**Kick-off: add-on motor for chain-operated roller blinds**

Our customer supplies a large blind manufacturer and renegotiates prices with it every year. It wants a motor kit that pulls the bead chain of a blind already hanging in a home, so that the blind itself isn't replaced. The kit includes a hand-held remote.

Volume is 100,000 kits a year. Factory cost should not exceed €14 without the wall adapter, with room to come down.

**Drive**
- Blinds up to 10 kg: 117 N pull on the chain, 1.35 N m rated output torque.
- Chain speed at least 40 mm/s at that pull.
- One full lift of 3.5 m of chain in 40 °C air.
- The blind stays at any height without power.
- Supply 12 V DC, rated input 14.4 W. An outlet is usually near.

**Chain**
- Beads of 4.5 mm at 9 mm pitch are the most common on this manufacturer's blinds. Pitches of 6 and 12 mm must also work.
- Beads up to 6 mm must pass through the unit.

**Mounting**
- On the wall behind it, or on a wall at either side.
- Take up 25 mm of slack on site and keep the chain taut.
- Released by one thumb without tools; the release survives a 50 N push.
- At most 60 mm wide, 190 mm high and 60 mm off the wall, bracket included, power plug excluded.
- Whole kit under 350 g without adapter.

**Control**
- Up, stop and down on the unit, by phone over the home's Wi-Fi, and by remote on 433.92 MHz, which the customer's range already uses.
- Remote at most 150 × 50 × 12 mm. A child must not reach its battery without a tool.

Indoor use, IP20.

Processes and suppliers are open. Please come back with a layout, a drive calculation and a verdict on each target.

# The design

## What the chain asks of the drive

One circle that fits a whole number of beads at all three pitches, 6, 9 and 12 mm, must measure a multiple of 36 mm round: 36, 72 or 108 mm. A 36 mm circle has a radius of 5.7 mm, which leaves no room for a hub. At 108 mm the radius is 17.2 mm, and 117 N would need 2.0 N m. I take 72 mm: radius 11.46 mm, and 117 N × 11.46 mm = 1.34 N m, which matches the rating. Eight beads at 9 mm, twelve at 6 mm and six at 12 mm all fit. The kit therefore carries three wheels for the same shaft, with the 9 mm wheel fitted.

At 40 mm/s the wheel must turn at 33 rpm under full load.

## Layout choices

| Question | Option | Result |
|---|---|---|
| Motor direction | Pointing into the room | Bracket 5.7 + wheel pocket 11.5 + motor 37.8 + gears 10.2 = 65 mm, over the 60 mm limit |
| | **Upright, below the gears** | 50.6 mm off the wall |
| Holding the blind | Bevel and spur gears and a brake | About 1 A at full pull, but a brake to buy, fit and control |
| | **Worm stage** | Holds without a brake, but takes 2 A |
| Energy | Three lithium cells | About 135 g on top of 260 g: over 350 g |
| | **Wall adapter** | No cells or charger |
| Remote's battery | AAA cells | 10.5 + walls of 1.4 and 1.6 = 13.5 mm, over 12 mm |
| | **CR2032** | Remote is 10 mm thick |

The worm is the price-led choice. It costs me the 14.4 W rating, as shown below.

The unit becomes a column of 42 × 160 × 44 mm. The chain wheel sits in a pocket at the top of the back, with gears in front of it. The motor and main board lie below. The depth adds up at the motor: back and latch 11.5, gap 2.45, motor 27.7, gap 0.55, face 1.8 = 44 mm.

## Torque from motor to chain

The motor is a catalogue size 385 brushed type: 12 V, 13,000 rpm, 8.5 mN m/A, 1.5 ohm, 0.2 A idle.

- **Ratio:** a single-start worm on 32 teeth, then 12:30 and 12:36, gives 240:1.
- **Worm:** module 0.5 on a 7.5 mm pitch diameter has a lead angle of 3.8°. At a friction of 0.08 on 20° flanks the friction angle is 4.9°, so it holds. It passes about 44% of the power; with the spur stages and bushes, 37%.
- **Torque at 2 A:** 8.5 × (2 − 0.2) = 15.3 mN m; × 240 × 0.37 = 1.36 N m.
- **Reserve:** the motor bridge limits at 2.37 A, which gives 1.63 N m.
- **Speed at 2 A, with 0.2 ohm in the bridge:** (12 − 2 × 1.7 ohm) / 0.0085 = 1,012 rad/s, or 40 rpm at the wheel. I count on 38 rpm with a warm winding: 72 mm × 38 / 60 = 46 mm/s.

The most heavily loaded teeth are those of the second pinion. At the rated torque the force is 1,350 / 12.6 = 107 N. Over 5.5 mm of width at module 0.7 and a form factor of 0.3 that is 93 MPa; hardened sintered steel bears some 200 in repeated bending.

## Chain pull on an overhung shaft

The chain pulls 12 mm behind the middle of the large bush, and the bushes stand 15.5 mm apart. The large bush takes 117 × 27.5 / 15.5 = 208 N from the chain, or 5.8 MPa on its 6 × 6 mm bore. The gear adds at most 37 N: 6.8 MPa, where oiled sintered bronze bears about 10. Both bushes sit in the gear case and lid, so the thin outer shell doesn't set the shaft's alignment.

The wheels have no metal insert, again for price. Their hub runs on 4 mm beyond the rim, into the gear case, so that about 12.4 mm of the shaft's flat bears. With a half-width of 2.58 mm the edge pressure is 3 × 1,350 / (2.58² × 12.4) = 49 MPa. At the bridge's current limit it is 59 MPa, close to the yield of polycarbonate. The wheels are therefore moulded in PA6-GF30, which bears about 100 MPa in room air.

## Keeping the chain taut

The bracket has two hooks and a rack of 13 notches at 4 mm pitch. The unit hooks on and is pulled down. A sprung pawl clicks past each notch and blocks the way up.

- Eight notches are in reach, which gives 28 mm of adjustment.
- The rack is symmetrical, so the bracket can be turned over to put its side flange left or right.
- The pawl engages 1.4 mm deep over 10.7 mm: 117 / 15 = 7.8 MPa, where ABS yields at about 40.
- The release rod moves 6 mm. Its 1:3 ramps lift the pawl 1.9 mm, which clears the rack by 0.5 mm.

At the highest notch only about 16 mm of the hooks' 33 mm are under the lips' full width. The stress in hooks and lips there, as the chain's pull tilts the unit, must be worked out before release.

## Pieces, materials and processes

| Pieces | Material | Process |
|---|---|---|
| Housing, front and wheel covers, key strip, latch cap, bracket, remote shells, cell door | ABS | Injection moulded |
| Pawl, release rod | Acetal | Injection moulded |
| Light guide | Polycarbonate | Injection moulded |
| Gear case and lid, three chain wheels | PA6-GF30 | Injection moulded |
| Worm | 11SMnPb30 steel | Turned |
| Worm wheel | Sintered bronze | Pressed, then hobbed |
| Pinion, second gear, output gear | Sintered steel | Pressed, hardened, oiled |
| Output shaft | Stainless 420 | Turned, flats milled |
| Pawl spring; rod spring | Spring steel; stainless 304 | Coiled |
| Three circuit boards | FR4 | Etched, reflowed |

At 100,000 a year, moulds and press tools pay for themselves. The moulds ask for 0.6° of draft on most walls, and for openings through which the mould reaches undercuts. The bracket's hooks stand over windows, and the housing's lips over openings in the channel floor. The shaft's D-bore in the wheels keeps a flat without draft, because the flat must bear along its length.

Bought: motor, bushes, gear pins, encoder magnet, thermal cut-out, switches, radio parts, connectors, cell and clip, screws. Most are catalogue types, which helps in price talks.

## Power, signals and heat

Current runs from the adapter through the socket (2.5 A), a 2.5 A fuse, reverse-polarity protection and the bridge to the motor. The adapter must give 2.5 A; at the bridge's limit, motor and electronics together take 2.37 + 0.14 = 2.51 A even without converter losses, so that limit must drop. Two Hall sensors at the motor's rear count turns for the taught limits. Fuse, reverse-polarity protection, bridge, 3.3 V converter, LEDs and sensors aren't in the model yet. One lead of six wires joins the motor end to the main board, with enough slack to lift the board out before unplugging. No wire crosses a moving joint.

In a full lift of 3.5 m / 46 mm/s = 76 s, the motor loses about 7.7 W. Spread over 74 g of steel, that is some 18 K: from 40 to 58 °C. The gears' loss of 9 W, mostly at the worm, comes on top: the temperatures of worm, grease and winding must be worked out. A cut-out against the can opens at 70 °C, whatever the software does.

## Assembly and changing the wheel

1. Rod, pawl, springs and cap go into the housing.
2. The motor is screwed to the empty gear case; then bushes, pins, gears, grease and lid follow.
3. The gear motor enters from the front and takes four screws from the wheel pocket.
4. The main board is plugged in and screwed down. The front cover snaps on.
5. The wheel, chain and wheel cover go on from behind.

To change a wheel, the user unhooks the unit and opens only the wheel cover.

## Verdicts

Torque, speed, holding, size and weight are judged here with the worm in place.

| Target | Verdict |
|---|---|
| 10 kg, 117 N, 1.35 N m | Not shown: 1.36 N m at 2 A passes by only 1%, on an assumed friction, which must be measured |
| 40 mm/s | Met: 46 mm/s |
| 3.5 m lift at 40 °C | Not shown: motor about 58 °C without the gears' heat; to be tested |
| Holds without power | Met at a friction of 0.08; to be tested after running in |
| 12 V, 14.4 W | **Missed:** the motor alone takes 24 W at 117 N; 14.4 W suffices it for 66 N. A bevel pair, which keeps the motor upright, spur gears and a brake that grips without power must replace the worm: 12 V × about 1 A = 12 W, which leaves 2.4 W for the electronics and the brake. The bridge's limit must drop with the current; the new drive's total input, torque, speed, holding, heat, weight, room and price are to be worked out |
| Bead pitches 6, 9, 12; beads of 6 pass | Met: three wheels, 6.6 mm opening, 6.3 mm between the fitted wheel's cheeks |
| Wall behind or at either side | Met: screw holes in back and side flange |
| 25 mm of slack | Met: 28 mm; tautness between the 4 mm steps is to be tried |
| Thumb release, 50 N | Rod at 4.5 MPa (50 N / 11 mm²), its stops on the ABS cap at 8 MPa (50 N / 6.3 mm²); to be tested. The thumb's force against a taut chain is to be worked out |
| 60 × 190 × 60 mm | Met: 49.5 × 166 × 50.6 mm |
| 350 g | Met: 260 g specified; a piece-by-piece estimate is nearer 290 g, to be weighed |
| Controls, Wi-Fi, 433.92 MHz | Keys, Wi-Fi module, receiver and the remote's transmitter provided; the 433.92 MHz aerials are still to be laid out as tracks on the boards, and range is to be tested |
| Remote 150 × 50 × 12 mm | Met: 130 × 44 × 10 mm |
| Battery behind a tool | Met at the screwed door; hooks alone could be pried open, so the face is also welded to the tray's ledge with solvent cement, clear of the side where the keys sink. It needn't come off again, since the cell has its own door; to be tested against prying |
| IP20 | Met by size: the widest opening, 12.1 × 6.6 mm, stops a 12.5 mm ball. No seals; to be tested |
| €14 | Not costed; served by pressed gears, a brushed motor and wheels without inserts; the brake will add to it |

Weak spots, all still open:
- At the current limit the wheel's hub sees 59 MPa of the 100 MPa or so that it bears. If its bore rounds out, the blind drops: the wheels must be tested at the current limit, for creep under a blind left hanging, and for wear on the beads.
- If friction in the worm falls to 0.05, it no longer locks by itself. The load then puts about 0.95 mN m on the rotor, against 1.7 mN m of motor drag. The brake must take over the holding.
- There is no emergency stop beyond the stop key, stall detection and the cut-out. The customer must be asked whether one is needed.
- The remote's key strips may feel stiff; their force needs a trial.

The model that follows still has the worm, which holds up its release.

design.py (build123d, millimetres) builds the pieces and their assembly, and ends with product, the parts list, where each made piece names the folder of its shop programs. Its other words: bodies: what moves as one, the first standing still; joins: how the copies of a body hold; joints: a tree, each at 0 in the pose drawn; after: joints that move first; holds_by: the pair that keeps a setting, or hand, or load; stops: copies that meet at the end of a range; couples: gears, screws, belts and cables; followers: pushed along until they touch; springs: their two ends; cables: drawn only; order: each copy with the way it comes from, and how far; show: about six seconds of the product at work; stands: false if it is held, hung or bolted down; mounted: what a wall, door or bench holds; beside: lies by the product; bends: pressed aside as the other moves; in_place: wound, tied or threaded where it sits; limbs: a latch, tab or flap that bends as part of its piece; yearly: how many are made in a year; spec: the ratings, loads, sizes and flows of such a product; turn: leaves its place by turning; aside: pushed off its place meanwhile; drives: what moves each axis; tools: tool points with their payload; unit: two parts of one bought reducer or screw. Part 1 of 3:

FILE: design.py
"""Bead-chain blind motor on its wall bracket, with spare chain wheels and radio remote.

The pieces of the drive unit are drawn as seen from the front: X to the right, Y up from the bottom face, Z forward from the back face.
"""

from math import acos, atan, cos, degrees, pi, radians, sin, tan

from build123d import *


# ---- Column
WIDTH, HEIGHT, DEPTH = 42, 160, 44
CORNER, BEVEL = 8, 2
SEAM, SEAM_GAP = 37, 0.3
WALL, FACE_WALL, RIM = 1.6, 1.8, 1.45
DRAFT = 0.6  # degrees
SLOPE = tan(radians(DRAFT))
PLAY = 0.2  # between mouldings that slide
RIB = 1.2
FACE_IN = DEPTH - FACE_WALL
RIM_IN = SEAM * SLOPE + RIM  # from the outline at the seam to the inside of the back rim

# ---- Keys and light windows
KEY_Y, KEY_PITCH, KEY_W, KEY_H, KEY_ROW, KEY_CORNER = 53, 11.5, 10, 9, 33.2, 3.3
KEY_XS = (-KEY_PITCH, 0, KEY_PITCH)
KEY_PROUD, MARK, MARK_H = 0.5, 5.2, 0.4
KEY_ROOT, KEY_BAR, KEY_ARM_W, KEY_ARM_T, KEY_STEM = 39, 5, 3, 1.2, 2.2
WINDOW_Y, WINDOW_W, WINDOW_H = 61, 7, 2.2
LED_Y, PIPE_W, PIPE_T, PIPE_END, PIPE_FLARE = 58.6, 3.6, 1.4, 31, 37.5
STRIP_T, STRIP_W = 1.2, 32  # key bar and light guide
PEG_D, PEG_HEAD, PEG_HEAD_H = 2, 3.4, 0.8  # heat stakes
KEY_PEGS = [(s * KEY_PITCH / 2, KEY_ROOT - KEY_BAR / 2) for s in (-1, 1)]
GUIDE_PEGS = [(s * KEY_PITCH / 2, WINDOW_Y) for s in (-1, 1)]

# ---- Snap hooks of the front cover and the remote's face
HOOK_W, HOOK_T, HOOK_GAP, BARB, BARB_L, CATCH_PAD = 8, 1.2, 0.1, 0.5, 1.5, 0.15
COVER_ARM, REMOTE_ARM = 1.7, 5.2  # from seam to barb: the housing's tall walls give way to the cover's hooks, while the remote's hooks bend themselves, by 2.5% at most
LATCH_PLAY = 0.15  # behind a barb that has sprung in
HOOK_NECK = CATCH_PAD + BARB + HOOK_GAP
COVER_WINDOW, REMOTE_WINDOW = 1.8, 1.1
HOOK_YS = (30, 60, 96)
COVER_HOOKS = [Location((s * (WIDTH / 2 - WALL), y, SEAM), 90 - 90 * s) for s in (-1, 1) for y in HOOK_YS] + [Location((0, HEIGHT - WALL, SEAM), 90)]

# ---- Wheel pocket and its cover
AXLE_Y = 140
POCKET_Y, POCKET_Z = 105.5, 11.5
FLOOR_IN = POCKET_Z + WALL
LID_T = 1.5
CHAIN_Z = 6.3
SLOT_IN, SLOT_OUT, SLOT_W = 3.5, 15.6, 6.6  # the two chain slots in the top pass beads of 6
REST_YS = (111, 148)
FOOT_X, FOOT_W = 9.5, 9  # the cover's lower catches
EAR_X, EAR_Y, EAR_W, EAR_T, EAR_BARB = 8.7, 155.4, 4.2, 1.8, 0.7  # its upper catches, which also lead the beads into the wheel
CATCH_L = 1.5
SHROUD_R = SLOT_OUT  # 1.1 outside the wheel's rim: no bead of a slack run can leave its ribs

# ---- Slide in the back and wall bracket
PLATE_X, LIP_X, LIP_Y, LIP_T, CHANNEL_Z = 14.5, 17, 55, 1.8, 4.6
CHANNEL_END = POCKET_Y - WALL
BRACKET_Y, BRACKET_L, BRACKET_T, BRACKET_SKIN = 69, 100, 5.5, 1.8
WALL_HOLES, WALL_HOLE_D, WALL_HEAD_D, WALL_BOSS_D = 73, 3.8, 7, 9
RAIL_L, RAIL_T, RAIL_WINDOW_L, RAIL_WINDOW_X = 33, 1.6, 44, 11.8
ENTRY, ENTRY_L = 0.8, 3.5  # ramps on lips and rails draw the unit in, even while it stands off on its pawl
RACK_PITCH, RACK_TEETH, RACK_W, RACK_END_W, RACK_DEEP, RACK_FLOOR = 4, 13, 20, 13, 1.5, 0.6
GRID_XS = (-13, -4.4, 4.4, 13)
FLANGE_W, FLANGE_H, SIDE_HOLES = 7.5, 13, 69
SIDE_HOLE_Z = BRACKET_T + PLAY + WALL_HEAD_D / 2  # a wall screw's head passes over the ribs on its way into the flange
BACK_CORE = 3.2  # depth of the pockets in the wall's side
EJECTOR_D, EJECTOR_YS = 4, (25, -3, -27)

# ---- Pawl and release rod
PAWL_Y, PAWL_W, PAWL_T, PAWL_OUT, PAWL_HEEL = 81, 11, 2.2, 1.6, 0.2  # the tooth's bevel starts inside the housing
PAWL_BODY, PAWL_TOP, PAWL_SEAT = 6.4, 7, 3
HORN_X, HORN_TOP, GUIDE_PLAY = 3, 11.4, 0.1  # two horns run in the cap, so that the chain's pull can't cock the pawl
FORK_IN, FORK_OUT, FORK_Y, FORK_BAR = 6, 9.3, 67, 4
RAMP, RAMP_TIP, RAMP_LOW, RAMP_HIGH = 1 / 3, 83, 2.7, 6.5
ROD_W, ROD_T, ROD_TRAVEL = 9, 2.5, 6  # lifts the pawl 0.5 clear of the rack
ROD_Z = WALL + 0.1
TAB_OUT, TAB_T, TAB_STOP = 6, 4.6, 2
SPRING_D, PAWL_WIRE, ROD_WIRE = 4, 0.4, 0.35
ROD_SPRING_Y, ROD_SPRING_L, LUG_T = 44, 15, 2
ROD_SPRING_Z = ROD_Z + SPRING_D / 2
CAP_Z, CAP_T = 10, 1.5
CAP_SCREWS = [(-9, 47), (9, 47), (0, 90)]
BOSS_D, PILOT_D, PILOT_L, CLEAR_D = 4.4, 1.75, 7.4, 2.5  # for thread-forming screws 2.2 x 8

# ---- Gears, 32 x 30/12 x 36/12 = 240 to 1, packed in synthetic gear grease
PRESSURE_ANGLE = 20
WORM_MODULE, WORM_D, WORM_WHEEL_TEETH = 0.5, 7.5, 32
WORM_LEAD = pi * WORM_MODULE
LEAD_ANGLE = degrees(atan(WORM_MODULE / WORM_D))  # 3.8 degrees, under the friction angle of 4.9: it holds the blind without power
WORM_TIP_D, WORM_ROOT_D = WORM_D + 2 * WORM_MODULE, WORM_D - 2.5 * WORM_MODULE
WORM_L, WORM_HUB_L, WORM_HUB_D, WORM_BORE, WORM_CHAMFER = 6.4, 4.4, 5, 2.28, 0.3
WORM_MESH = 8.4  # from the end of its hub to the wheel's axle
MODULE, PINION_TEETH, SECOND_TEETH, OUTPUT_TEETH, SHIFT, BACKLASH = 0.7, 12, 30, 36, 0.3, 0.08
WORM_GROOVE = WORM_LEAD / 2 - 2.5 * WORM_MODULE * tan(radians(PRESSURE_ANGLE))  # width at its root
OUTPUT_WAY, SECOND_WAY = -72, -147  # degrees from each axle to the one before it
AXLE = Vector(0, AXLE_Y)
SECOND_AXLE = AXLE + Vector(MODULE * (PINION_TEETH + OUTPUT_TEETH) / 2, 0).rotate(Axis.Z, OUTPUT_WAY)
FIRST_AXLE = SECOND_AXLE + Vector(MODULE * (PINION_TEETH + SECOND_TEETH) / 2, 0).rotate(Axis.Z, SECOND_WAY)
WORM_X, WORM_Z = FIRST_AXLE.X + (WORM_MODULE * WORM_WHEEL_TEETH + WORM_D) / 2, 27.8
WORM_WHEEL_W, GEAR_L, SECOND_W, OUTPUT_W, OUTPUT_Z = 5, 10.2, 3, 5.5, 26
THRUST_T, SOCKET_MODULE = 1.5, 0.715  # the worm wheel's floor under the pinion, and its socket, a sliding fit on the pinion's teeth
GEAR_Z = WORM_Z - WORM_WHEEL_W / 2
RECESS = {"second": (8, 15, 1.4), "output": (10.6, 19.2, 3.8)}  # inside and outside diameter, depth
PIN_D, PIN_L, PIN_Z, PIN_PRESS, PIN_BOSS_D, GEAR_BORE = 2.5, 18, 19.5, 0.02, 5.6, 2.6  # case and lid shut the pins in; the sintered gears run straight on them

# ---- Output shaft and bushes
SHAFT_D, SHAFT_FLAT, SHAFT_PLAY, COLLAR_D, SPIGOT_D, SHAFT_LEAD = 6, 4.5, 0.03, 8, 4, 0.4
SEAT_FLAT, SEAT_PLAY = 5, 0.1  # the output gear slides onto its flat
BUSH_OD, BUSH_L, BUSH_FLANGE, BUSH_FLANGE_T, BUSH_Z, BUSH_BOSS_D = 10, 6, 14, 2, 19.3, 13.6
SMALL_BUSH_OD, SMALL_BUSH_L, SMALL_BOSS_D, BUSH_PRESS, END_FLOAT = 8, 4, 10.8, 0.04, 0.3  # each bush is shut in between a shoulder and the shaft
SMALL_BUSH_Z = OUTPUT_Z + OUTPUT_W + END_FLOAT  # it keeps the output gear on its seat
GUSSET_L, GUSSET_WAYS = 12, (20, 108, 196)

# ---- Gear case
CASE_W, CASE_Y0, CASE_Y1, CASE_CORNER, CASE_WALL = 36.8, 105, 155.5, 3, 1.3
CASE_Z0, CASE_Z1 = 15, 38
CASE_FLOOR = CASE_Z0 + CASE_WALL
MOUNTS = [(x, y) for x in (-9.5, 9.5) for y in (113, 148)]
MOUNT_SCREW_D, MOUNT_SCREW_L, MOUNT_HEAD_D, MOUNT_BOSS_D, MOUNT_PILOT_D, MOUNT_TOP = 3, 8, 5.6, 6.2, 2.55, 20.5
LID_SCREWS = [(x, y) for x in (-15.4, 15.4) for y in (108, 152.3)]
CASE_PILOT_D, HUB_ROOM_D, DRIVER_D = 13, 10.6, 5.6
SHAFT_Z0, FLAT_END, COLLAR_Z, SPIGOT_Z, SHAFT_Z1 = 1.9, 15, BUSH_Z + BUSH_FLANGE_T + 0.1, OUTPUT_Z + OUTPUT_W, SMALL_BUSH_Z + SMALL_BUSH_L

# ---- Motor, size 385, with its encoder
MOTOR_D, MOTOR_L, MOTOR_CAP, MOTOR_BOSS_D, MOTOR_BOSS_H, MOTOR_REAR_H = 27.7, 37.8, 5.5, 10, 2, 2.5
MOTOR_SHAFT_D, MOTOR_SHAFT_L, MOTOR_SCREW_R, MOTOR_TAP_L, MOTOR_TAG_R, MOTOR_TAG_L = 2.3, 12, 8, 3, 9.1, 5
MOTOR_SCREW_D, MOTOR_SCREW_L = 2.5, 4
MOTOR_TURN = -47  # both screws stand clear of the worm wheel
MOTOR_AT = Location((WORM_X, CASE_Y0, WORM_Z), (-90, 0, MOTOR_TURN))
MOTOR_SCREWS = [(MOTOR_AT * Pos(s * MOTOR_SCREW_R, 0)).position for s in (-1, 1)]
MAGNET_D, MAGNET_T, MAGNET_Y = 16, 2, 61.5  # 1.8 clear of the main board, 2 of the light pipes
ENCODER_D, ENCODER_T, ENCODER_Y, ENCODER_HOLE, HALL_R, LEAD_R = 27, 1, 66.5, 10.4, 7.4, 10.5
TAG_SLOT, LEAD_HOLE = (3.3, 1), 0.9
CUTOUT_L, CUTOUT_W, CUTOUT_T, CUTOUT_LEG, CUTOUT_PITCH, CUTOUT_WAY = 15, 6.5, 3.1, 7, 3, 210  # the thermal cut-out stands on the encoder board and lies against the can
CUTOUT_R = (MOTOR_D + CUTOUT_T) / 2
ENCODER_AT = Location((WORM_X, ENCODER_Y, WORM_Z), (90, 0, 0))

# ---- Main board
BOARD_W, BOARD_Y0, BOARD_Y1, BOARD_T, BOARD_CORNER = 36.4, 2.4, 59.7, 1.6, 5.5
SOCKET_X, SOCKET_Z, SOCKET_AXIS, SOCKET_FRONT, SOCKET_HOLE = 7, 36, 6.5, 13.7, 10.6  # DC barrel socket 5.5 x 2.1; the plug's grip enters the wall and seats on its face
SOCKET_Y = 2 + SOCKET_FRONT
BOARD_TOP = SOCKET_Z - SOCKET_AXIS
BOARD_Z = BOARD_TOP - BOARD_T
BOARD_SCREWS, BOARD_PEGS, BOARD_HOLE = [(-15.2, 45), (15.2, 21)], [(15.2, 45), (-15.2, 12)], 2.3
SIDE_X, SIDE_Y, SIDE_MID, SIDE_TRAVEL, SIDE_SLOT = -4.5, 7.3, 2.2, 2, (8, 2.8)  # its lever is sunk, and is set with a pin
SIDE_PINS, SIDE_LEGS, SIDE_PIN_HOLE, SIDE_LEG_HOLE = (-3, -1, 1, 3), (-5.1, 5.1), 0.9, 1.3
TACT_H, TACT_TRAVEL, TACT_GAP = 4.3, 0.25, 0.3
WIFI_L, WIFI_W, WIFI_SHIELD_L, WIFI_Y, RECEIVER_Y = 16.6, 13.2, 11, 25, 41  # the module's aerial lies at the board's left edge
HEADER_X, HEADER_Y, HEADER_POLES, HEADER_PITCH, HEADER_H = 9, 28, 6, 2, 5.8  # JST PA
LEAD_XS = [(k - (HEADER_POLES - 1) / 2) * HEADER_PITCH for k in range(HEADER_POLES)]
LEAD_LOOP = [(0, 44, 14.6), (0, 30, 9), (0, 25.8, 13.2), (0, 30, 17.4), (1, 45, 17.4), (1.8, 48.8, 21.2), (2.2, 45, 25)]  # slack, to lift the board out before unplugging it

# ---- Chain and chain wheels. The fitted disc wheel takes cords, beads of 6 and the bead chain 4.5 x 9; the spares take 4.5 x 6, 4.5 x 12 and smaller beads
BEAD_D, BEAD_PITCH, CORD_D, RUN_BEADS = 4.5, 9, 1.5, 12
LUGS, DISC_GRIPS = 6, 8
CHAIN_R = DISC_GRIPS * BEAD_PITCH / (2 * pi)
WHEEL_D, WHEEL_W, DRUM_D, DRUM_BORE, HUB_D = 29, 9, 18.5, 15, 10
CHEEK_T, CHEEK_CONE, WEB_T, SPOKES, SPOKE_T, GRIP_T, GRIP_Z, LUG_ANGLE = 1.3, 0.15, 2, 4, 1.8, 1.4, 0.5, 26
HUB_OUT, HUB_LEAD, HUB_EDGE = 4, 0.3, 0.25  # the hub runs on into the gear case, so that 12.3 of the shaft's flat bear
LUG_DRUM_D, LUG_RIB_T, LUG_RIB_ROOT = 18.2, 1.3, 3.2

# ---- Remote, drawn lying on its back with the far end toward +Y
REMOTE_W, REMOTE_L, REMOTE_T, REMOTE_CORNER = 44, 130, 10, 7
REMOTE_RIM, REMOTE_RIM_Z, REMOTE_GAP = 1, 9.6, 0.15
SLITS, SLIT_PITCH, SLIT_L, SLIT_W, SINK_GAP = 5, 13.8, 33, 0.6, 0.5
DOT_Y, DOT_D, SIGN_W, SIGN_H, SIGN_LINE = 29.7, 1, 4.6, 1.7, 0.5
STRIP_YS = [((SLITS - 2) / 2 - k) * SLIT_PITCH for k in range(SLITS - 1)]  # up, stop, down, pair
KEYS_L = (SLITS - 1) * SLIT_PITCH
REMOTE_WALL, REMOTE_FLOOR, REMOTE_FACE_T, REMOTE_KEY_T, STRIP_SINK = 1.8, 1.4, 1.6, 1, 0.35
REMOTE_LEDGE = REMOTE_T - REMOTE_FACE_T
REMOTE_HOOKS = [Location((s * (REMOTE_W / 2 - REMOTE_WALL), y, REMOTE_LEDGE), 90 - 90 * s) for s in (-1, 1) for y in (-48, 48)]
HAND_BOARD_W, HAND_BOARD_L, HAND_BOARD_T, HAND_BOARD_Z = 34, 116, 1, 5.5
HAND_BOARD_TOP = HAND_BOARD_Z + HAND_BOARD_T
HAND_PEG_X, HAND_PEG_YS, HAND_RIB, HAND_RIB_Y, HAND_TACT_W, HAND_TACT_H = 14.2, (-50, 31.5), 1, 45, 5.2, 1.5
HAND_PEGS = [(x, y) for x in (-HAND_PEG_X, HAND_PEG_X) for y in HAND_PEG_YS]
TRANSMITTER_Y = 38  # under the board, between two of the tray's ribs
CELL_D, CELL_H, CELL_Y, CLIP_T, CLIP_FOOT, CLIP_MOUTH = 20, 3.2, -32, 0.25, 11.5, 7  # CR2032, under the board
CELL_AT = Location((0, CELL_Y, HAND_BOARD_Z), (0, 180, 0))
DOOR_W, DOOR_Y0, DOOR_Y1, DOOR_T, DOOR_LEDGE, TONGUE_W, TONGUE_L = 24, -60, -10, 1.5, 1.2, 14, 1.4  # screwed cell door in the back
HATCH_Y1, DOOR_SCREW_Y, DOOR_SCREW_D, DOOR_SCREW_L, DOOR_HEAD_D, DOOR_PILOT_D = -18, -13.8, 2, 5, 3.8, 1.6
STOP_X, STOP_T, STOP_L, STOP_H, STOP_GAP = 3, 1.1, 6, 2.2, 0.1  # two ribs on the door keep the cell in its clip

# ---- Where things stand
UNIT = Location((0, DEPTH, TAB_OUT), (90, 0, 0))
REMOTE = Location((153, 1.5, 113.5), (29.5, 22, -2.5))
SPARES = [(-62, 92), (-88, 122)]  # the two spare wheels

LOW = (Align.CENTER, Align.CENTER, Align.MIN)
HIGH = (Align.CENTER, Align.CENTER, Align.MAX)


def level(z):
    return Plane.XY.offset(z)


def outline(inset=0):
    """The column as seen from the front, at the seam."""
    with BuildSketch() as sketch:
        with Locations((0, HEIGHT / 2)):
            RectangleRounded(WIDTH - 2 * inset, HEIGHT - 2 * inset, CORNER - inset)
    return sketch.sketch


def slab(x0, x1, y0, y1, root, tip, draft=DRAFT):
    """A rib, pad or pocket that narrows from its root level to its tip level."""
    with BuildPart() as part:
        with BuildSketch(level(root)):
            with Locations(((x0 + x1) / 2, (y0 + y1) / 2)):
                Rectangle(abs(x1 - x0), abs(y1 - y0))
        extrude(amount=tip - root, taper=draft)
    return part.part


def post(d, root, tip):
    """A round boss or cored hole about Z, d across at its root."""
    with BuildPart() as part:
        with BuildSketch(Plane.XZ):
            Polygon((0, root), (d / 2, root), (d / 2 - abs(tip - root) * SLOPE, tip), (0, tip), align=None)
        revolve(axis=Axis.Z)
    return part.part


def bar(points, plane, length):
    """A section drawn on a plane, pushed out equally to both sides."""
    with BuildPart() as part:
        with BuildSketch(plane):
            Polygon(*points, align=None)
        extrude(amount=length / 2, both=True)
    return part.part


def snap_hook(root, width, arm):
    """An arm that hangs from its root level past the seam, Z = 0, inside a wall whose face is X = 0."""
    tip, barb = -arm - BARB_L, -CATCH_PAD - HOOK_GAP
    with BuildPart() as hook:
        add(slab(-HOOK_NECK - HOOK_T, 0.6, -width / 2, width / 2, root, tip))
        neck = [(-HOOK_NECK, 0), (-HOOK_NECK, -arm), (barb, -arm), (barb, -arm - 0.4), (-HOOK_NECK - HOOK_GAP, tip), (1, tip), (1, 0)]
        add(bar(neck, Plane.XZ, 2 * HOOK_W), mode=Mode.SUBTRACT)
    return hook.part


def snap_catch(arm, foot):
    """The ledge on the wall that a hook's barb springs under, on a pad that reaches foot below the seam."""
    half, nose, ledge = HOOK_W / 2 + 0.5, -CATCH_PAD - BARB, LATCH_PLAY - arm
    top = ledge + COVER_ARM - LATCH_PLAY
    with BuildPart() as catch:
        add(bar([(0.4, ledge), (nose, ledge), (nose, ledge + 0.6), (-CATCH_PAD, top), (0.4, top)], Plane.XZ, 2 * half))
        add(slab(-CATCH_PAD - 0.1, 0.4, -half, half, ledge, -foot, -DRAFT))
    return catch.part


def snap_window(width, arm, depth):
    """The way from the back by which the mould forms a ledge's underside"""
    return slab(-CATCH_PAD - width, -CATCH_PAD, -HOOK_W / 2 - 0.5, HOOK_W / 2 + 0.5, LATCH_PLAY - arm, -depth, -DRAFT)


def key_outlines(gap):
    with BuildSketch() as keys:
        with Locations((0, KEY_Y)):
            RectangleRounded(KEY_ROW - 2 * gap, KEY_H - 2 * gap, KEY_CORNER - gap)
        with Locations([(s * (KEY_W / 2 + 1), KEY_Y) for s in (-1, 1)]):
            Rectangle(2 + 2 * gap, 2 * KEY_H, mode=Mode.SUBTRACT)
        fillet([v for v in keys.vertices() if abs(v.X) < KEY_PITCH], 0.5 - gap)
    return keys.sketch


def d_outline(d, across):
    """A round with a flat toward +Y."""
    with BuildSketch() as sketch:
        Circle(d / 2)
        with Locations((0, across - d / 2)):
            Rectangle(d, d, align=(Align.CENTER, Align.MIN), mode=Mode.SUBTRACT)
    return sketch.sketch


def gear_outline(module, teeth, shift=0, backlash=BACKLASH):
    """Involute teeth, the first of them on +X."""
    angle, pitch_r = radians(PRESSURE_ANGLE), module * teeth / 2
    base_r, tip_r, root_r = pitch_r * cos(angle), pitch_r + module * (1 + shift), pitch_r - module * (1.25 - shift)
    involute = lambda a: tan(a) - a
    thickness = module * (pi / 2 + 2 * shift * tan(angle)) - backlash
    half = lambda r: thickness / (2 * pitch_r) + involute(angle) - involute(acos(base_r / max(r, base_r)))
    polar = lambda r, a: (r * cos(a), r * sin(a))
    start = max(base_r, root_r)
    radii = [start + (tip_r - start) * (k / 4) ** 1.5 for k in range(5)]
    step, foot, crest = 2 * pi / teeth, half(start), half(tip_r)
    with BuildLine() as tooth:
        for side in (-1, 1):
            Spline([polar(r, side * half(r)) for r in radii])
            if root_r < start:
                Line(polar(root_r, side * foot), polar(start, side * foot))
        ThreePointArc(polar(tip_r, -crest), polar(tip_r, 0), polar(tip_r, crest))
        ThreePointArc(polar(root_r, foot), polar(root_r, step / 2), polar(root_r, step - foot))
    with BuildSketch() as sketch:
        make_face([edge.rotate(Axis.Z, 360 * k / teeth) for k in range(teeth) for edge in tooth.edges()])
    return sketch.sketch


def meshed(turn, teeth, way, mate_teeth):
    """The turn of a gear that lies in direction way from one that is turned by turn."""
    return way + 180 + 180 / mate_teeth - (turn - way) * teeth / mate_teeth


# ================================================================ Shell


def lip_window(side):
    """The opening in a channel's floor through which the mould forms the lip over it, and the ramp at the lip's lower end."""
    tip, start = LIP_T - ENTRY, LIP_Y + 1.5
    with BuildPart() as window:
        add(slab(side * (PLATE_X - PLAY), side * (LIP_X + 0.3), LIP_Y - 0.5, CHANNEL_END + 0.1, CHANNEL_Z + WALL, tip))
        add(bar([(start, tip), (start + ENTRY_L, LIP_T), (HEIGHT, LIP_T), (HEIGHT, tip)], Plane.YZ, WIDTH), mode=Mode.SUBTRACT)
    return window.part


def tab_hole(reach):
    half, top = ROD_W / 2 + PLAY, ROD_Z + TAB_T + PLAY
    return bar([(-half, WALL), (half, WALL), (half, top), (-half, top)], Plane.XZ, reach)


def switch_slot(reach):
    with BuildPart() as slot:
        with BuildSketch(Plane.XZ):
            with Locations((SIDE_X, BOARD_TOP + SIDE_MID)):
                RectangleRounded(*SIDE_SLOT, 0.8)
        extrude(amount=reach / 2, both=True)
    return slot.part


def socket_hole(reach=6):
    with BuildPart() as hole:
        with Locations(Location((SOCKET_X, 0, SOCKET_Z), (90, 0, 0))):
            Cylinder(SOCKET_HOLE / 2, reach)
    return hole.part


def lever_groove():
    """The side switch's lever slides down this groove when the board goes in."""
    return slab(SIDE_X - 1.5, SIDE_X + 1.5, WALL - 0.7, WALL + 1, SEAM, BOARD_TOP + SIDE_MID)


def housing_room():
    """The room inside the housing, with a trough for the release rod."""
    with BuildPart() as room:
        extrude(level(SEAM) * outline(WALL), amount=WALL - SEAM, taper=DRAFT)
        add(slab(-WIDTH, WIDTH, CHANNEL_END, 2 * HEIGHT, 0, FLOOR_IN), mode=Mode.SUBTRACT)
        for side in (-1, 1):
            add(slab(side * (PLATE_X - WALL), side * WIDTH, -WALL, HEIGHT, 0, CHANNEL_Z + WALL), mode=Mode.SUBTRACT)
    return room.part


def make_housing():
    inner_x, floor = WIDTH / 2 - WALL, CHANNEL_Z + WALL
    with BuildPart() as housing:
        extrude(level(SEAM) * outline(), amount=-SEAM, taper=DRAFT)
        fillet(housing.faces().sort_by(Axis.Z)[0].edges(), 0.8)
        add(housing_room(), mode=Mode.SUBTRACT)

        with BuildPart(mode=Mode.SUBTRACT):  # wheel pocket and the two channels for the bracket
            extrude(outline(RIM_IN), amount=POCKET_Z, taper=DRAFT)
            add(slab(-WIDTH, WIDTH, CHANNEL_END - 0.1, POCKET_Y + 0.1, POCKET_Z, 0), mode=Mode.SUBTRACT)
            add(slab(-WIDTH, WIDTH, -WALL, CHANNEL_END, CHANNEL_Z, POCKET_Z, 0), mode=Mode.SUBTRACT)
            add(slab(-PLATE_X, PLATE_X, -WALL, POCKET_Y - 1, CHANNEL_Z, 0), mode=Mode.SUBTRACT)
        lead = LIP_X - PLATE_X + PLAY
        with BuildSketch():  # lips that the bracket's rails hook under
            Polygon((PLATE_X - PLAY, LIP_Y), (LIP_X, LIP_Y + lead), (LIP_X, POCKET_Y - 1), (PLATE_X - PLAY, POCKET_Y - 1), align=None)
            mirror(about=Plane.YZ)
        extrude(amount=LIP_T)
        add([lip_window(side) for side in (-1, 1)], mode=Mode.SUBTRACT)

        # wheel pocket: chain notch, rests and catch holes for the cover, pilot and screws of the gear case
        add(slab(-SLOT_OUT - 0.1, SLOT_OUT + 0.1, HEIGHT - 4, HEIGHT + 1, 0, CHAIN_Z + SLOT_W / 2), mode=Mode.SUBTRACT)
        add([slab(s * (inner_x - 1.6), s * (inner_x + 0.2), y - RIB / 2, y + RIB / 2, POCKET_Z, LID_T) for s in (-1, 1) for y in REST_YS])
        with BuildSketch(level(POCKET_Z)):
            with Locations([(s * FOOT_X, POCKET_Y + 0.1) for s in (-1, 1)]):
                Rectangle(FOOT_W + 1, RIB + 1, align=(Align.CENTER, Align.MIN))
            with Locations([(s * (EAR_X + HOOK_GAP - 2.3), EAR_Y - 0.5) for s in (-1, 1)]):
                Rectangle(4.6, EAR_W + 1.6)
            with Locations(AXLE):
                Circle(CASE_PILOT_D / 2 + 0.05)
            with Locations(MOUNTS):
                Circle(MOUNT_SCREW_D / 2 + 0.1)
        extrude(amount=WALL, mode=Mode.SUBTRACT)
        with Locations([(x, y, POCKET_Z) for x, y in MOUNTS]):
            Cone(MOUNT_HEAD_D / 2, MOUNT_SCREW_D / 2 + 0.1, (MOUNT_HEAD_D - MOUNT_SCREW_D) / 2 - 0.1, align=LOW, mode=Mode.SUBTRACT)

        # latch: slot and guides of the pawl, guides and spring lug of the rod, bosses for the cap
        with Locations((0, PAWL_Y)):
            Box(PAWL_W + 2 * PLAY, PAWL_T + 2 * GUIDE_PLAY, WALL, align=LOW, mode=Mode.SUBTRACT)
        for s in (-1, 1):
            near = PAWL_Y + s * (PAWL_BODY / 2 + GUIDE_PLAY)
            add(slab(-PAWL_W / 2, PAWL_W / 2, near, near + s * WALL, WALL, CAP_Z))
            add(slab(s * (ROD_W / 2 + PLAY), s * (ROD_W / 2 + PLAY + RIB), ROD_SPRING_Y - 16, ROD_SPRING_Y - 4, WALL, ROD_Z + ROD_T))
        lug = ROD_SPRING_Y + ROD_SPRING_L
        add(slab(-SPRING_D / 2, SPRING_D / 2, lug, lug + LUG_T, WALL, ROD_Z + SPRING_D))
        with Locations(CAP_SCREWS):
            add(post(BOSS_D + 0.2, WALL, CAP_Z))
            add(post(PILOT_D, CAP_Z, CAP_Z - PILOT_L), mode=Mode.SUBTRACT)

        # posts for the board, each tied to the side wall
        add([slab(x, x / abs(x) * (inner_x + 0.3), y - 0.7, y + 0.7, floor, BOARD_Z - 4) for x, y in BOARD_SCREWS + BOARD_PEGS])
        with Locations(BOARD_SCREWS):
            add(post(BOSS_D + 0.5, floor, BOARD_Z))
            add(post(PILOT_D, BOARD_Z, BOARD_Z - PILOT_L), mode=Mode.SUBTRACT)
        with Locations(BOARD_PEGS):
            add(post(BOSS_D - 0.4, floor, BOARD_Z))
            add(post(PEG_D, BOARD_Z, BOARD_TOP + 0.4))

        # bottom: release tab, side switch, power socket
        add([tab_hole(2 * TAB_STOP + 1), switch_slot(2 * TAB_STOP + 1), socket_hole()], mode=Mode.SUBTRACT)
        add(lever_groove(), mode=Mode.SUBTRACT)
        with Locations(COVER_HOOKS):
            add(snap_catch(COVER_ARM, COVER_ARM + 5))
            add(snap_window(COVER_WINDOW, COVER_ARM, SEAM), mode=Mode.SUBTRACT)
    return housing.part


def make_front_cover(staked=True):
    stake = FACE_IN - STRIP_T
    with BuildPart() as cover:
        extrude(level(SEAM + SEAM_GAP) * outline(), amount=DEPTH - SEAM - SEAM_GAP, taper=DRAFT)
        chamfer(cover.faces().sort_by(Axis.Z)[-1].edges(), BEVEL)
        extrude(level(SEAM) * outline(SEAM_GAP), amount=SEAM_GAP)
        with BuildPart(mode=Mode.SUBTRACT) as room:
            extrude(level(SEAM) * outline(WALL), amount=FACE_IN - SEAM, taper=DRAFT)
            chamfer(room.faces().sort_by(Axis.Z)[-1].edges(), 0.8)
        with BuildSketch(level(FACE_IN)):
            add(key_outlines(0))
            with Locations([(x, WINDOW_Y) for x in KEY_XS]):
                SlotOverall(WINDOW_W, WINDOW_H)
        extrude(amount=FACE_WALL, mode=Mode.SUBTRACT)
        add(socket_hole(), mode=Mode.SUBTRACT)
        with Locations(COVER_HOOKS):
            with GridLocations(0, (HOOK_W - RIB) / 2, 1, 3):  # three thin fingers leave no sink marks
                add(snap_hook(FACE_IN - SEAM, RIB, COVER_ARM))
        add(slab(SIDE_X - 4, SIDE_X + 4, WALL + HOOK_GAP, WALL + HOOK_GAP + RIB, FACE_IN, SEAM - 1.5))  # locates the lower end
        add(slab(SIDE_X - 4, SIDE_X + 4, WALL - 0.3, WALL + RIB / 2, FACE_IN, SEAM))
        with Locations([(x, y, stake) for x, y in KEY_PEGS + GUIDE_PEGS]):
            Cylinder(PEG_D / 2, STRIP_T, align=LOW)
            if staked:
                Cylinder(PEG_HEAD / 2, PEG_HEAD_H, align=HIGH)
            else:
                Cylinder(PEG_D / 2, PEG_HEAD_H * (PEG_HEAD / PEG_D) ** 2, align=HIGH)
    return cover.part


def make_key_strip():
    back, top = FACE_IN - KEY_ARM_T, DEPTH + KEY_PROUD
    with BuildPart() as keys:
        extrude(level(FACE_IN) * key_outlines(PLAY), amount=top - FACE_IN)
        fillet(keys.edges().group_by(Axis.Z)[-1], 0.25)
        with BuildSketch(level(top)) as marks:  # up, stop, down
            for x, way in ((-KEY_PITCH, 1), (KEY_PITCH, -1)):
                with Locations(Location((x, KEY_Y), 90 - 90 * way)):
                    Polygon((-0.62 * MARK, -MARK / 2), (0.62 * MARK, -MARK / 2), (0, 0.6 * MARK), align=None)
            with Locations((0, KEY_Y)):
                Rectangle(MARK, MARK)
            fillet(marks.vertices(), 0.5)
        extrude(amount=MARK_H, taper=30)
        with BuildSketch(level(back)):  # spring arms
            add(key_outlines(PLAY))
            with Locations([(x, KEY_ROOT) for x in KEY_XS]):
                Rectangle(KEY_ARM_W, KEY_Y - KEY_ROOT, align=(Align.CENTER, Align.MIN))
        extrude(amount=KEY_ARM_T)
        with BuildSketch(level(FACE_IN - STRIP_T)):
            with Locations((0, KEY_ROOT - KEY_BAR / 2)):
                RectangleRounded(STRIP_W, KEY_BAR, 1)
            with Locations(KEY_PEGS):
                Circle(PEG_D / 2 + 0.05, mode=Mode.SUBTRACT)
        extrude(amount=STRIP_T)
        with Locations([(x, KEY_Y) for x in KEY_XS]):
            add(post(KEY_H - 3, back, top - WALL), mode=Mode.SUBTRACT)
            add(post(KEY_STEM, top - WALL, BOARD_TOP + TACT_H + TACT_GAP))
    return keys.part


def make_light_guide():
    back, low = FACE_IN - STRIP_T, LED_Y - PIPE_T / 2
    with BuildPart() as guide:
        with BuildSketch(level(back)):
            with Locations((0, WINDOW_Y - 0.3)):
                RectangleRounded(STRIP_W, 6, 1)
            with Locations(GUIDE_PEGS):
                Circle(PEG_D / 2 + 0.05, mode=Mode.SUBTRACT)
        extrude(amount=STRIP_T)
        with BuildSketch(level(FACE_IN)):
            with Locations([(x, WINDOW_Y) for x in KEY_XS]):
                SlotOverall(WINDOW_W - 0.1, WINDOW_H - 0.1)
        extrude(amount=FACE_WALL)
        for x in KEY_XS:  # light pipes, thin where they pass the encoder's magnet
            add(slab(x - PIPE_W / 2, x + PIPE_W / 2, low, WINDOW_Y + 1, back, PIPE_END))
        notch = [(low + PIPE_T, PIPE_END), (low + PIPE_T + 0.1, PIPE_FLARE), (WINDOW_Y, back), (WINDOW_Y + 2, back), (WINDOW_Y + 2, PIPE_END)]
        add(bar(notch, Plane.YZ, STRIP_W), mode=Mode.SUBTRACT)
    return guide.part


def make_wheel_cover():
    slot_x, top, catch = SLOT_OUT - PLAY, HEIGHT - SEAM * SLOPE, FLOOR_IN + LATCH_PLAY
    foot_y = POCKET_Y + PLAY
    with BuildPart() as cover:
        with BuildSketch():
            add(outline(RIM_IN + 0.15))
            Rectangle(2 * WIDTH, 2 * foot_y, mode=Mode.SUBTRACT)
            with Locations((0, top)):
                Rectangle(2 * slot_x, 4, align=(Align.CENTER, Align.MAX))
        extrude(amount=LID_T)
        add(slab(-slot_x, slot_x, top - WALL, top, LID_T, CHAIN_Z - SLOT_W / 2))  # closes the chain notch from behind
        extrude(outline(SEAM * SLOPE), amount=CHAIN_Z, mode=Mode.INTERSECT)
        add(slab(-SLOT_IN, SLOT_IN, top - WALL, top, LID_T, CHAIN_Z + SLOT_W / 2 - PLAY))  # parts the two runs
        with BuildSketch(level(LID_T)):  # shroud: leads the beads in, and keeps them in the wheel all round its lower half
            for r, mode in ((SHROUD_R + RIB, Mode.ADD), (SHROUD_R, Mode.SUBTRACT)):
                with Locations(AXLE):
                    Circle(r, mode=mode)
                    Rectangle(2 * r, EAR_Y - EAR_W / 2 - AXLE_Y, align=(Align.CENTER, Align.MIN), mode=mode)
            with Locations((0, EAR_Y - EAR_W / 2)):
                Rectangle(WIDTH, WIDTH, align=(Align.CENTER, Align.MIN), mode=Mode.SUBTRACT)
        extrude(amount=CHAIN_Z + SLOT_W / 2 - LID_T, taper=DRAFT)
        with Locations(AXLE):  # the hub runs against this disc
            add(post(HUB_D, LID_T, LID_T + 0.15))
        for s in (-1, 1):
            add(slab(s * FOOT_X - FOOT_W / 2, s * FOOT_X + FOOT_W / 2, foot_y, foot_y + RIB + 0.2, LID_T, catch + CATCH_L))
            barb = [(foot_y + 0.3, catch), (foot_y - BARB, catch), (foot_y - BARB, catch + 0.4), (foot_y + 0.3, catch + CATCH_L)]
            add(bar(barb, Plane.YZ.offset(s * FOOT_X), FOOT_W - 1))
            add(slab(s * (EAR_X + 0.1 - EAR_T), s * (EAR_X + 0.1), EAR_Y - EAR_W / 2, EAR_Y + EAR_W / 2, LID_T, catch + CATCH_L))
            barb = [(EAR_X - 0.2, catch - 0.25), (EAR_X + EAR_BARB, catch + 0.45), (EAR_X + EAR_BARB, catch + 0.6), (EAR_X - 0.2, catch + CATCH_L)]
            add(bar([(s * x, z) for x, z in barb], Plane.XZ.offset(-EAR_Y), EAR_W - 0.6))
    return cover.part


# ================================================================ Bracket and latch


def rail_window(side):
    """The opening from the wall's side through which the mould forms a rail's underside, with a ramp at each end."""
    head, end, reach = BRACKET_T + LIP_T + 2 * PLAY, RAIL_L / 2, RAIL_WINDOW_L / 2
    with BuildPart() as window:
        add(slab(side * RAIL_WINDOW_X, side * (LIP_X + 0.35), -reach, reach, 0, head + ENTRY))
        add(bar([(-end, head + ENTRY), (ENTRY_L - end, head), (end - ENTRY_L, head), (end, head + ENTRY)], Plane.YZ, WIDTH), mode=Mode.SUBTRACT)
        add(slab(side * RAIL_WINDOW_X, side * (WIDTH / 2 - BRACKET_SKIN), -reach, reach, 0, BACK_CORE))
    return window.part


def side_holes(reach):
    """Screw holes across the flange, for a wall at the side."""
    with BuildPart() as holes:
        with BuildSketch(Plane.YZ.offset(-WIDTH / 2 - 2)):
            with Locations([(s * SIDE_HOLES / 2, SIDE_HOLE_Z) for s in (-1, 1)]):
                Circle(WALL_HOLE_D / 2)
        extrude(amount=-reach, taper=-DRAFT)
    return holes.part


def flange_pockets():
    """The flange is cored from the wall's side, less deep under its two screw seats."""
    outer, inner, end = BRACKET_SKIN - WIDTH / 2 - FLANGE_W, -WIDTH / 2 - BRACKET_SKIN, BRACKET_L / 2 - BRACKET_SKIN
    seat = 5.5
    with BuildPart() as pockets:
        add(slab(outer, inner + RIB, -end, end, 0, BACK_CORE))
        for a, b in ((0.2 - end, -SIDE_HOLES / 2 - seat), (seat - SIDE_HOLES / 2, SIDE_HOLES / 2 - seat), (SIDE_HOLES / 2 + seat, end - 0.2)):
            add(slab(outer + 0.1, inner - 0.1, a, b, 1, FLANGE_H - BRACKET_SKIN))
    return pockets.part


def rack_notch(width):
    """Square on both sides, so that the bracket holds either way up. Below the pawl's reach it narrows down to the skin, which cores the rack and leaves its teeth a wide root."""
    half, knee = PAWL_T / 2, BRACKET_T - RACK_DEEP
    side = [(half, BRACKET_T), (half - RACK_DEEP * SLOPE, knee), (RACK_FLOOR / 2, BRACKET_SKIN)]
    with BuildPart() as notch:
        add(bar([*side, *[(-y, z) for y, z in side[::-1]]], Plane.YZ, width))
        add(slab(-width / 2, width / 2, -RACK_PITCH, RACK_PITCH, BRACKET_T, BRACKET_SKIN), mode=Mode.INTERSECT)
    return notch.part


def make_bracket():
    """Z = 0 lies on the wall, Y = 0 between the screws."""
    half, end, field = WIDTH / 2, BRACKET_L / 2, RAIL_WINDOW_L / 2 + RIB
    head, last = BRACKET_T + LIP_T + 2 * PLAY, (RACK_TEETH - 1) / 2 * RACK_PITCH
    with BuildPart() as bracket:
        with BuildSketch() as plan:
            with Locations((-FLANGE_W / 2, 0)):
                Rectangle(WIDTH + FLANGE_W, BRACKET_L)
            fillet(plan.vertices().group_by(Axis.X)[-1], 2.5)
        extrude(amount=FLANGE_H, taper=DRAFT)
        add(slab(-half - 0.3, WIDTH, -BRACKET_L, BRACKET_L, FLANGE_H, BRACKET_T), mode=Mode.SUBTRACT)

        with BuildPart(mode=Mode.SUBTRACT):  # cells between the ribs
            xs, ys = (-half, *GRID_XS, half - 1), (field, WALL_HOLES / 2, end - 1)
            for s in (-1, 1):
                add([slab(a + RIB / 2, b - RIB / 2, s * (c + RIB / 2), s * (d - RIB / 2), BRACKET_T, BRACKET_SKIN) for a, b in zip(xs, xs[1:]) for c, d in zip(ys, ys[1:])])
            with Locations([(0, s * WALL_HOLES / 2) for s in (-1, 1)]):
                add(post(WALL_BOSS_D + 0.6, 0, BRACKET_T), mode=Mode.SUBTRACT)
            with BuildSketch():  # the rack's two end notches lie out among the cells
                RectangleRounded(RACK_END_W + 2 * BRACKET_SKIN, 2 * last + PAWL_T + 2 * BRACKET_SKIN, 2.5)
            extrude(amount=BRACKET_T, taper=DRAFT, mode=Mode.SUBTRACT)
        with Locations([(0, s * WALL_HOLES / 2, BRACKET_T) for s in (-1, 1)]):
            add(post(7.4, 0, -1), mode=Mode.SUBTRACT)
            with Locations((0, 0, -1)):
                CounterSinkHole(WALL_HOLE_D / 2, 3.5, counter_sink_angle=90)

        with GridLocations(0, RACK_PITCH, 1, RACK_TEETH - 2):  # rack
            add(rack_notch(RACK_W), mode=Mode.SUBTRACT)
        with GridLocations(0, 2 * last, 1, 2):
            add(rack_notch(RACK_END_W), mode=Mode.SUBTRACT)

        for s in (-1, 1):  # rails, each over a window
            add(slab(s * LIP_X, s * (LIP_X + 0.35 + RAIL_T), -RAIL_L / 2, RAIL_L / 2, BRACKET_T, head))
            with BuildSketch(level(head)) as rail:
                with Locations((s * (PLATE_X + 0.3 + LIP_X + 0.3 + RAIL_T) / 2, 0)):
                    Rectangle(LIP_X + RAIL_T - PLATE_X, RAIL_L - 0.1)
                chamfer(rail.vertices().group_by(Axis.X)[0 if s > 0 else -1], 1)
            extrude(amount=LIP_T)
            add(rail_window(s), mode=Mode.SUBTRACT)

        # flange, with two screw seats
        add(flange_pockets(), mode=Mode.SUBTRACT)
        with BuildSketch(level(FLANGE_H)):
            with Locations([(-half, s * SIDE_HOLES / 2) for s in (-1, 1)]):
                Polygon((0.3, -4.6), (0.3, 4.6), (-1.4, 4.6), (-3.8, 2.2), (-3.8, -2.2), (-1.4, -4.6), align=None)
        extrude(amount=BRACKET_T - FLANGE_H, taper=DRAFT, mode=Mode.SUBTRACT)
        add(side_holes(FLANGE_W), mode=Mode.SUBTRACT)
        with Locations([(-half - FLANGE_W / 2, y, FLANGE_H) for y in EJECTOR_YS]):  # where the ejector pins bear
            Cylinder(EJECTOR_D / 2, 0.15, align=HIGH, mode=Mode.SUBTRACT)
    return bracket.part


def make_pawl():
    """Y = 0 is the middle of its tooth."""
    bevel, tip, low = PAWL_OUT + PAWL_HEEL, RAMP_TIP - PAWL_Y, -PAWL_BODY / 2
    with BuildPart() as pawl:
        add(slab(-PAWL_W / 2, PAWL_W / 2, low, -low, PAWL_TOP, WALL))
        tooth = [(-PAWL_T / 2, WALL), (-PAWL_T / 2, PAWL_HEEL), (-PAWL_T / 2 + bevel, -PAWL_OUT), (PAWL_T / 2, -PAWL_OUT), (PAWL_T / 2, -PLAY), (PAWL_T / 2 + 0.02, WALL)]
        with BuildPart():
            add(bar(tooth, Plane.YZ, PAWL_W))
            add(slab(-PAWL_W / 2 + 0.1, PAWL_W / 2 - 0.1, low, -low, WALL, -PAWL_OUT), mode=Mode.INTERSECT)
        with BuildPart():  # wings that ride on the rod's ramps
            add(slab(-FORK_OUT, FORK_OUT, low, tip, PAWL_TOP, WALL))
            add(bar([(low, PAWL_TOP), (low, RAMP_LOW + 0.1 + RAMP * (tip - low)), (tip, RAMP_LOW + 0.1), (tip, PAWL_TOP)], Plane.YZ, 2 * FORK_OUT), mode=Mode.INTERSECT)
        add([slab(s * HORN_X, s * PAWL_W / 2, low, -low, PAWL_TOP, HORN_TOP) for s in (-1, 1)])
        chamfer(pawl.edges().group_by(Axis.Z)[-1], 0.3)
        add(post(SPRING_D + 0.4, PAWL_TOP, PAWL_SEAT), mode=Mode.SUBTRACT)
    return pawl.part


def make_release_rod():
    half, top, seat = ROD_W / 2, ROD_Z + ROD_T, SPRING_D / 2 + 0.3
    with BuildPart() as rod:
        with BuildSketch(level(ROD_Z)):
            with Locations((0, TAB_STOP)):
                Rectangle(ROD_W, FORK_Y - TAB_STOP, align=(Align.CENTER, Align.MIN))
                Rectangle(ROD_W + 4, 3, align=(Align.CENTER, Align.MIN))  # stops on the bottom wall
            with Locations((0, FORK_Y)):
                Rectangle(2 * FORK_OUT, FORK_BAR, align=(Align.CENTER, Align.MAX))
            with Locations((0, ROD_SPRING_Y)):
                Rectangle(2 * seat, ROD_SPRING_L + LUG_T + 0.5, align=(Align.CENTER, Align.MIN), mode=Mode.SUBTRACT)
        extrude(amount=ROD_T, taper=DRAFT)
        add(slab(-seat, seat, ROD_SPRING_Y - LUG_T, ROD_SPRING_Y, ROD_Z, ROD_Z + SPRING_D))
        with BuildPart() as tab:
            add(slab(-half, half, -TAB_OUT, TAB_STOP + 1, ROD_Z, ROD_Z + TAB_T))
            fillet(tab.faces().sort_by(Axis.Z)[-1].edges(), 0.7)
        add(slab(-half + WALL, half - WALL, -TAB_OUT + WALL, TAB_STOP - 0.6, ROD_Z, ROD_Z + TAB_T - WALL), mode=Mode.SUBTRACT)
        crest = RAMP_TIP - (RAMP_HIGH - RAMP_LOW) / RAMP
        with BuildPart():  # two prongs with ramps
            add([slab(s * FORK_IN, s * FORK_OUT, FORK_Y - 1, RAMP_TIP, ROD_Z, RAMP_HIGH) for s in (-1, 1)])
            side = [(FORK_Y - 1, ROD_Z), (RAMP_TIP, ROD_Z), (RAMP_TIP, RAMP_LOW), (crest, RAMP_HIGH), (crest - 2, RAMP_HIGH), (FORK_Y, top), (FORK_Y - 1, top)]
            add(bar(side, Plane.YZ, 2 * FORK_OUT), mode=Mode.INTERSECT)
    return rod.part


def make_latch_cap():
    (left, low), _, (_, high) = CAP_SCREWS
    side, half = PAWL_W / 2 + PLAY + WALL, PAWL_BODY / 2 + GUIDE_PLAY
    stop, guide = FORK_Y + ROD_TRAVEL, PAWL_Y - half - WALL
    with BuildPart() as cap:
        with BuildSketch(level(CAP_Z)) as plan:
            Polygon((left - 3, low - 5), (3 - left, low - 5), (3 - left, low + 4), (side, low + 12), (side, high + 3), (-side, high + 3), (-side, low + 12), (left - 3, low + 4), align=None)
            fillet(plan.vertices(), 2)
            with Locations(CAP_SCREWS):
                Circle(CLEAR_D / 2, mode=Mode.SUBTRACT)
            with Locations([(s * (HORN_X + PAWL_W / 2) / 2, PAWL_Y) for s in (-1, 1)]):  # guide the pawl's horns
                Rectangle(PAWL_W / 2 - HORN_X + 2 * PLAY, 2 * half, mode=Mode.SUBTRACT)
        extrude(amount=CAP_T)
        add([slab(s * (ROD_W / 2 - 1.5), s * (ROD_W / 2 - 0.2), ROD_SPRING_Y, FORK_Y - 1, CAP_Z, ROD_Z + ROD_T + PLAY) for s in (-1, 1)])  # hold the rod down
        add(slab(-RIB / 2, RIB / 2, ROD_SPRING_Y, ROD_SPRING_Y + ROD_SPRING_L, CAP_Z, ROD_Z + SPRING_D + PLAY))  # cages its spring
        with GridLocations(ROD_W / 2 - RIB, 0, 3, 1):  # end its stroke, and pass the thumb's force on to the pawl's guide
            add(slab(-RIB / 2, RIB / 2, stop - 0.07, guide - 0.1, CAP_Z, ROD_Z + 0.5))
        with Locations((0, PAWL_Y)):
            add(post(SPRING_D - 1.2, CAP_Z, CAP_Z - 2))  # centres the pawl's spring
    return cap.part


def make_spring(length, wire):
    with BuildPart() as spring:
        Cylinder(SPRING_D / 2, length, align=LOW)
        Cylinder(SPRING_D / 2 - wire, length, align=LOW, mode=Mode.SUBTRACT)
    return spring.part


def make_pawl_spring():
    return make_spring(CAP_Z - PAWL_SEAT, PAWL_WIRE)


def make_rod_spring():
    return make_spring(ROD_SPRING_L, ROD_WIRE)


# ================================================================ Gear motor


def case_outline(inset=0):
    with BuildSketch() as sketch:
        with Locations((0, (CASE_Y0 + CASE_Y1) / 2)):
            RectangleRounded(CASE_W - 2 * inset, CASE_Y1 - CASE_Y0 - 2 * inset, CASE_CORNER - inset)
    return sketch.sketch


def motor_holes(inward):
    """The motor's pilot and screw holes, from below its seat to inward above it."""
    with BuildPart() as holes:
        with BuildSketch(Plane.XZ.offset(-CASE_Y0 - inward)):
            with Locations((WORM_X, WORM_Z)):
                Circle(MOTOR_BOSS_D / 2 + 0.05)
            with Locations([(p.X, p.Z) for p in MOTOR_SCREWS]):
                Circle(1.4)
        extrude(amount=inward + 1)
    return holes.part


def driver_holes(reach):
    """A screwdriver reaches the motor's screws through the top wall."""
    with BuildPart() as holes:
        with BuildSketch(Plane.XZ.offset(CASE_WALL + 0.6 - CASE_Y1)):
            with Locations([(p.X, p.Z) for p in MOTOR_SCREWS]):
                Circle(DRIVER_D / 2)
        extrude(amount=-reach)
    return holes.part


def case_rear_holes():
    """Cores of the corner posts and pin seats, and pilot holes of the mounting screws."""
    with BuildPart() as holes:
        with Locations(LID_SCREWS):
            add(post(2.6, CASE_Z0, CASE_Z1 - PILOT_L - CASE_WALL))
        with Locations(FIRST_AXLE, SECOND_AXLE):
            add(post(PIN_D - 1, CASE_Z0, PIN_Z))
        with Locations(MOUNTS):
            add(post(MOUNT_PILOT_D, FLOOR_IN, MOUNT_TOP))
    return holes.part

def make_gear_case():
    lean = (CASE_Z1 - CASE_Z0) * SLOPE
    with BuildPart() as case:
        extrude(level(CASE_Z1) * case_outline(), amount=CASE_Z0 - CASE_Z1, taper=DRAFT)
        with BuildPart():  # the motor's seat has no draft
            add(slab(-CASE_W / 2 + CASE_CORNER, CASE_W / 2 - CASE_CORNER, CASE_Y0 - 1, CASE_Y0 + 1, CASE_Z1, CASE_Z0))
            add(slab(-CASE_W, CASE_W, CASE_Y0 - 2, CASE_Y0, CASE_Z1, CASE_Z0, 0), mode=Mode.SUBTRACT)
        extrude(level(CASE_Z1) * case_outline(CASE_WALL), amount=CASE_FLOOR - CASE_Z1, taper=DRAFT, mode=Mode.SUBTRACT)
        with Locations(LID_SCREWS):  # corner posts
            add(post(BOSS_D + 2 * lean, CASE_FLOOR, CASE_Z1))
            add(post(PILOT_D + 0.1, CASE_Z1, CASE_Z1 - PILOT_L), mode=Mode.SUBTRACT)
        with Locations(AXLE):  # pilot in the housing with room for the wheel's hub, seat of the large bush
            add(post(CASE_PILOT_D + 1.6, CASE_Z0, FLOOR_IN))
            with Locations((0, 0, POCKET_Z)):
                Cylinder(CASE_PILOT_D / 2, WALL, align=LOW)
            add(post(BUSH_BOSS_D, CASE_FLOOR, BUSH_Z))
            Hole((BUSH_OD - BUSH_PRESS) / 2)
            add(post(HUB_ROOM_D, POCKET_Z, CASE_Z0), mode=Mode.SUBTRACT)
        with Locations(MOUNTS):
            add(post(MOUNT_BOSS_D, CASE_Z0, FLOOR_IN))
            add(post(MOUNT_BOSS_D, CASE_FLOOR, MOUNT_TOP))
        with Locations(FIRST_AXLE, SECOND_AXLE):  # seats of the gear pins
            add(post(PIN_BOSS_D + 0.2, CASE_FLOOR, GEAR_Z - PLAY))
            with Locations((0, 0, PIN_Z)):
                Cylinder((PIN_D - PIN_PRESS) / 2, PIN_L, align=LOW, mode=Mode.SUBTRACT)
        add(case_rear_holes(), mode=Mode.SUBTRACT)
        add([motor_holes(CASE_WALL + 0.4), driver_holes(3)], mode=Mode.SUBTRACT)
    return case.part


def make_gear_lid():
    seat, thrust = (SMALL_BUSH_OD - BUSH_PRESS) / 2, GEAR_Z + GEAR_L + PLAY
    with BuildPart() as gusset:
        add(slab(0, GUSSET_L + 1, -RIB / 2, RIB / 2, CASE_Z1, SMALL_BUSH_Z))
        add(bar([(1, CASE_Z1), (GUSSET_L, CASE_Z1), (seat, SMALL_BUSH_Z + 1), (1, SMALL_BUSH_Z + 1)], Plane.XZ, 2 * RIB), mode=Mode.INTERSECT)
    with BuildPart() as lid:
        extrude(level(CASE_Z1) * case_outline(), amount=CASE_WALL)
        with BuildSketch(level(CASE_Z1 - 0.6)):  # spigot in the case
            add(case_outline(CASE_WALL + 0.05))
            add(case_outline(CASE_WALL + RIB), mode=Mode.SUBTRACT)
            with Locations(LID_SCREWS):
                Circle(BOSS_D / 2 + 1.2, mode=Mode.SUBTRACT)
        extrude(amount=0.6)
        with Locations([Location(AXLE, way) for way in GUSSET_WAYS]):
            add(gusset.part)
        with Locations(AXLE):  # blind seat of the small bush
            add(post(SMALL_BOSS_D, CASE_Z1, SMALL_BUSH_Z + PLAY))
            add(post(SMALL_BUSH_OD - 1.4, SHAFT_Z1, CASE_Z1), mode=Mode.SUBTRACT)
            with Locations((0, 0, SMALL_BUSH_Z)):
                Cylinder(seat, SMALL_BUSH_L, align=LOW, mode=Mode.SUBTRACT)
        with Locations(FIRST_AXLE, SECOND_AXLE):
            add(post(PIN_BOSS_D, CASE_Z1, thrust))
            with Locations((0, 0, thrust)):
                Cylinder(PIN_D / 2 + 0.02, PIN_Z + PIN_L + PLAY - thrust, align=LOW, mode=Mode.SUBTRACT)
                Cone(PIN_D / 2 + 0.32, PIN_D / 2 + 0.02, 0.3, align=LOW, mode=Mode.SUBTRACT)
        with Locations(LID_SCREWS):
            Hole(CLEAR_D / 2)
    return lid.part


def make_worm():
    """One start, right-handed. Z = 0 is the end of its hub."""
    top, flank = WORM_HUB_L + WORM_L, tan(radians(PRESSURE_ANGLE))
    root, out, start = WORM_ROOT_D / 2, WORM_TIP_D / 2 + 0.2, WORM_MESH - 4 * WORM_LEAD
    mouth = WORM_GROOVE / 2 + (out - root) * flank
    with BuildPart() as groove:
        with BuildLine() as turn:
            Helix(WORM_LEAD, WORM_LEAD, WORM_D / 2, center=(0, 0, start))
        with BuildSketch(Plane.XZ):
            Polygon((root, start - WORM_GROOVE / 2), (out, start - mouth), (out, start + mouth), (root, start + WORM_GROOVE / 2), align=None)
        sweep(path=turn.line, is_frenet=True)
    with BuildPart() as worm:
        with Locations(Location((0, 0, WORM_HUB_L), 45)):
            Cylinder(WORM_TIP_D / 2, WORM_L, align=LOW)
        for k in range(7):
            with Locations((0, 0, k * WORM_LEAD)):
                add(groove.part, mode=Mode.SUBTRACT)
        Cylinder(WORM_HUB_D / 2, WORM_HUB_L, align=LOW)
        chamfer(worm.faces().sort_by(Axis.Z)[0].edges(), WORM_CHAMFER)
        Cylinder(WORM_BORE / 2, top, align=LOW, mode=Mode.SUBTRACT)
        Cone(WORM_BORE / 2 + WORM_CHAMFER, WORM_BORE / 2, WORM_CHAMFER, align=LOW, mode=Mode.SUBTRACT)
    return worm.part


def make_worm_wheel(cut=True):
    """The first pinion stands in its toothed socket; the helical teeth are cut after sintering, and bed in to the worm."""
    twist = degrees(WORM_WHEEL_W * tan(radians(LEAD_ANGLE)) / (WORM_MODULE * WORM_WHEEL_TEETH / 2))
    with BuildPart() as wheel:
        if cut:
            face = gear_outline(WORM_MODULE, WORM_WHEEL_TEETH).face().rotate(Axis.Z, -twist / 2)
            add(Solid.extrude_linear_with_rotation(face, (0, 0, 0), (0, 0, WORM_WHEEL_W), twist))
        else:
            Cylinder(WORM_MODULE * (WORM_WHEEL_TEETH / 2 + 1), WORM_WHEEL_W, align=LOW)
        extrude(level(THRUST_T) * gear_outline(SOCKET_MODULE, PINION_TEETH, SHIFT, backlash=0), amount=WORM_WHEEL_W, mode=Mode.SUBTRACT)
        Hole(GEAR_BORE / 2)
    return wheel.part


def make_first_pinion():
    with BuildPart() as pinion:
        extrude(gear_outline(MODULE, PINION_TEETH, SHIFT), amount=GEAR_L - THRUST_T)
        Hole(GEAR_BORE / 2)
    return pinion.part


def gear_recess(name, face):
    """Lightens a pressed gear's upper face."""
    inside, outside, deep = RECESS[name]
    with BuildPart() as recess:
        with BuildSketch(Plane.XZ):
            Polygon((inside / 2, face), (inside / 2 + 0.4, face - deep), (outside / 2 - 0.4, face - deep), (outside / 2, face), align=None)
        revolve(axis=Axis.Z)
    return recess.part
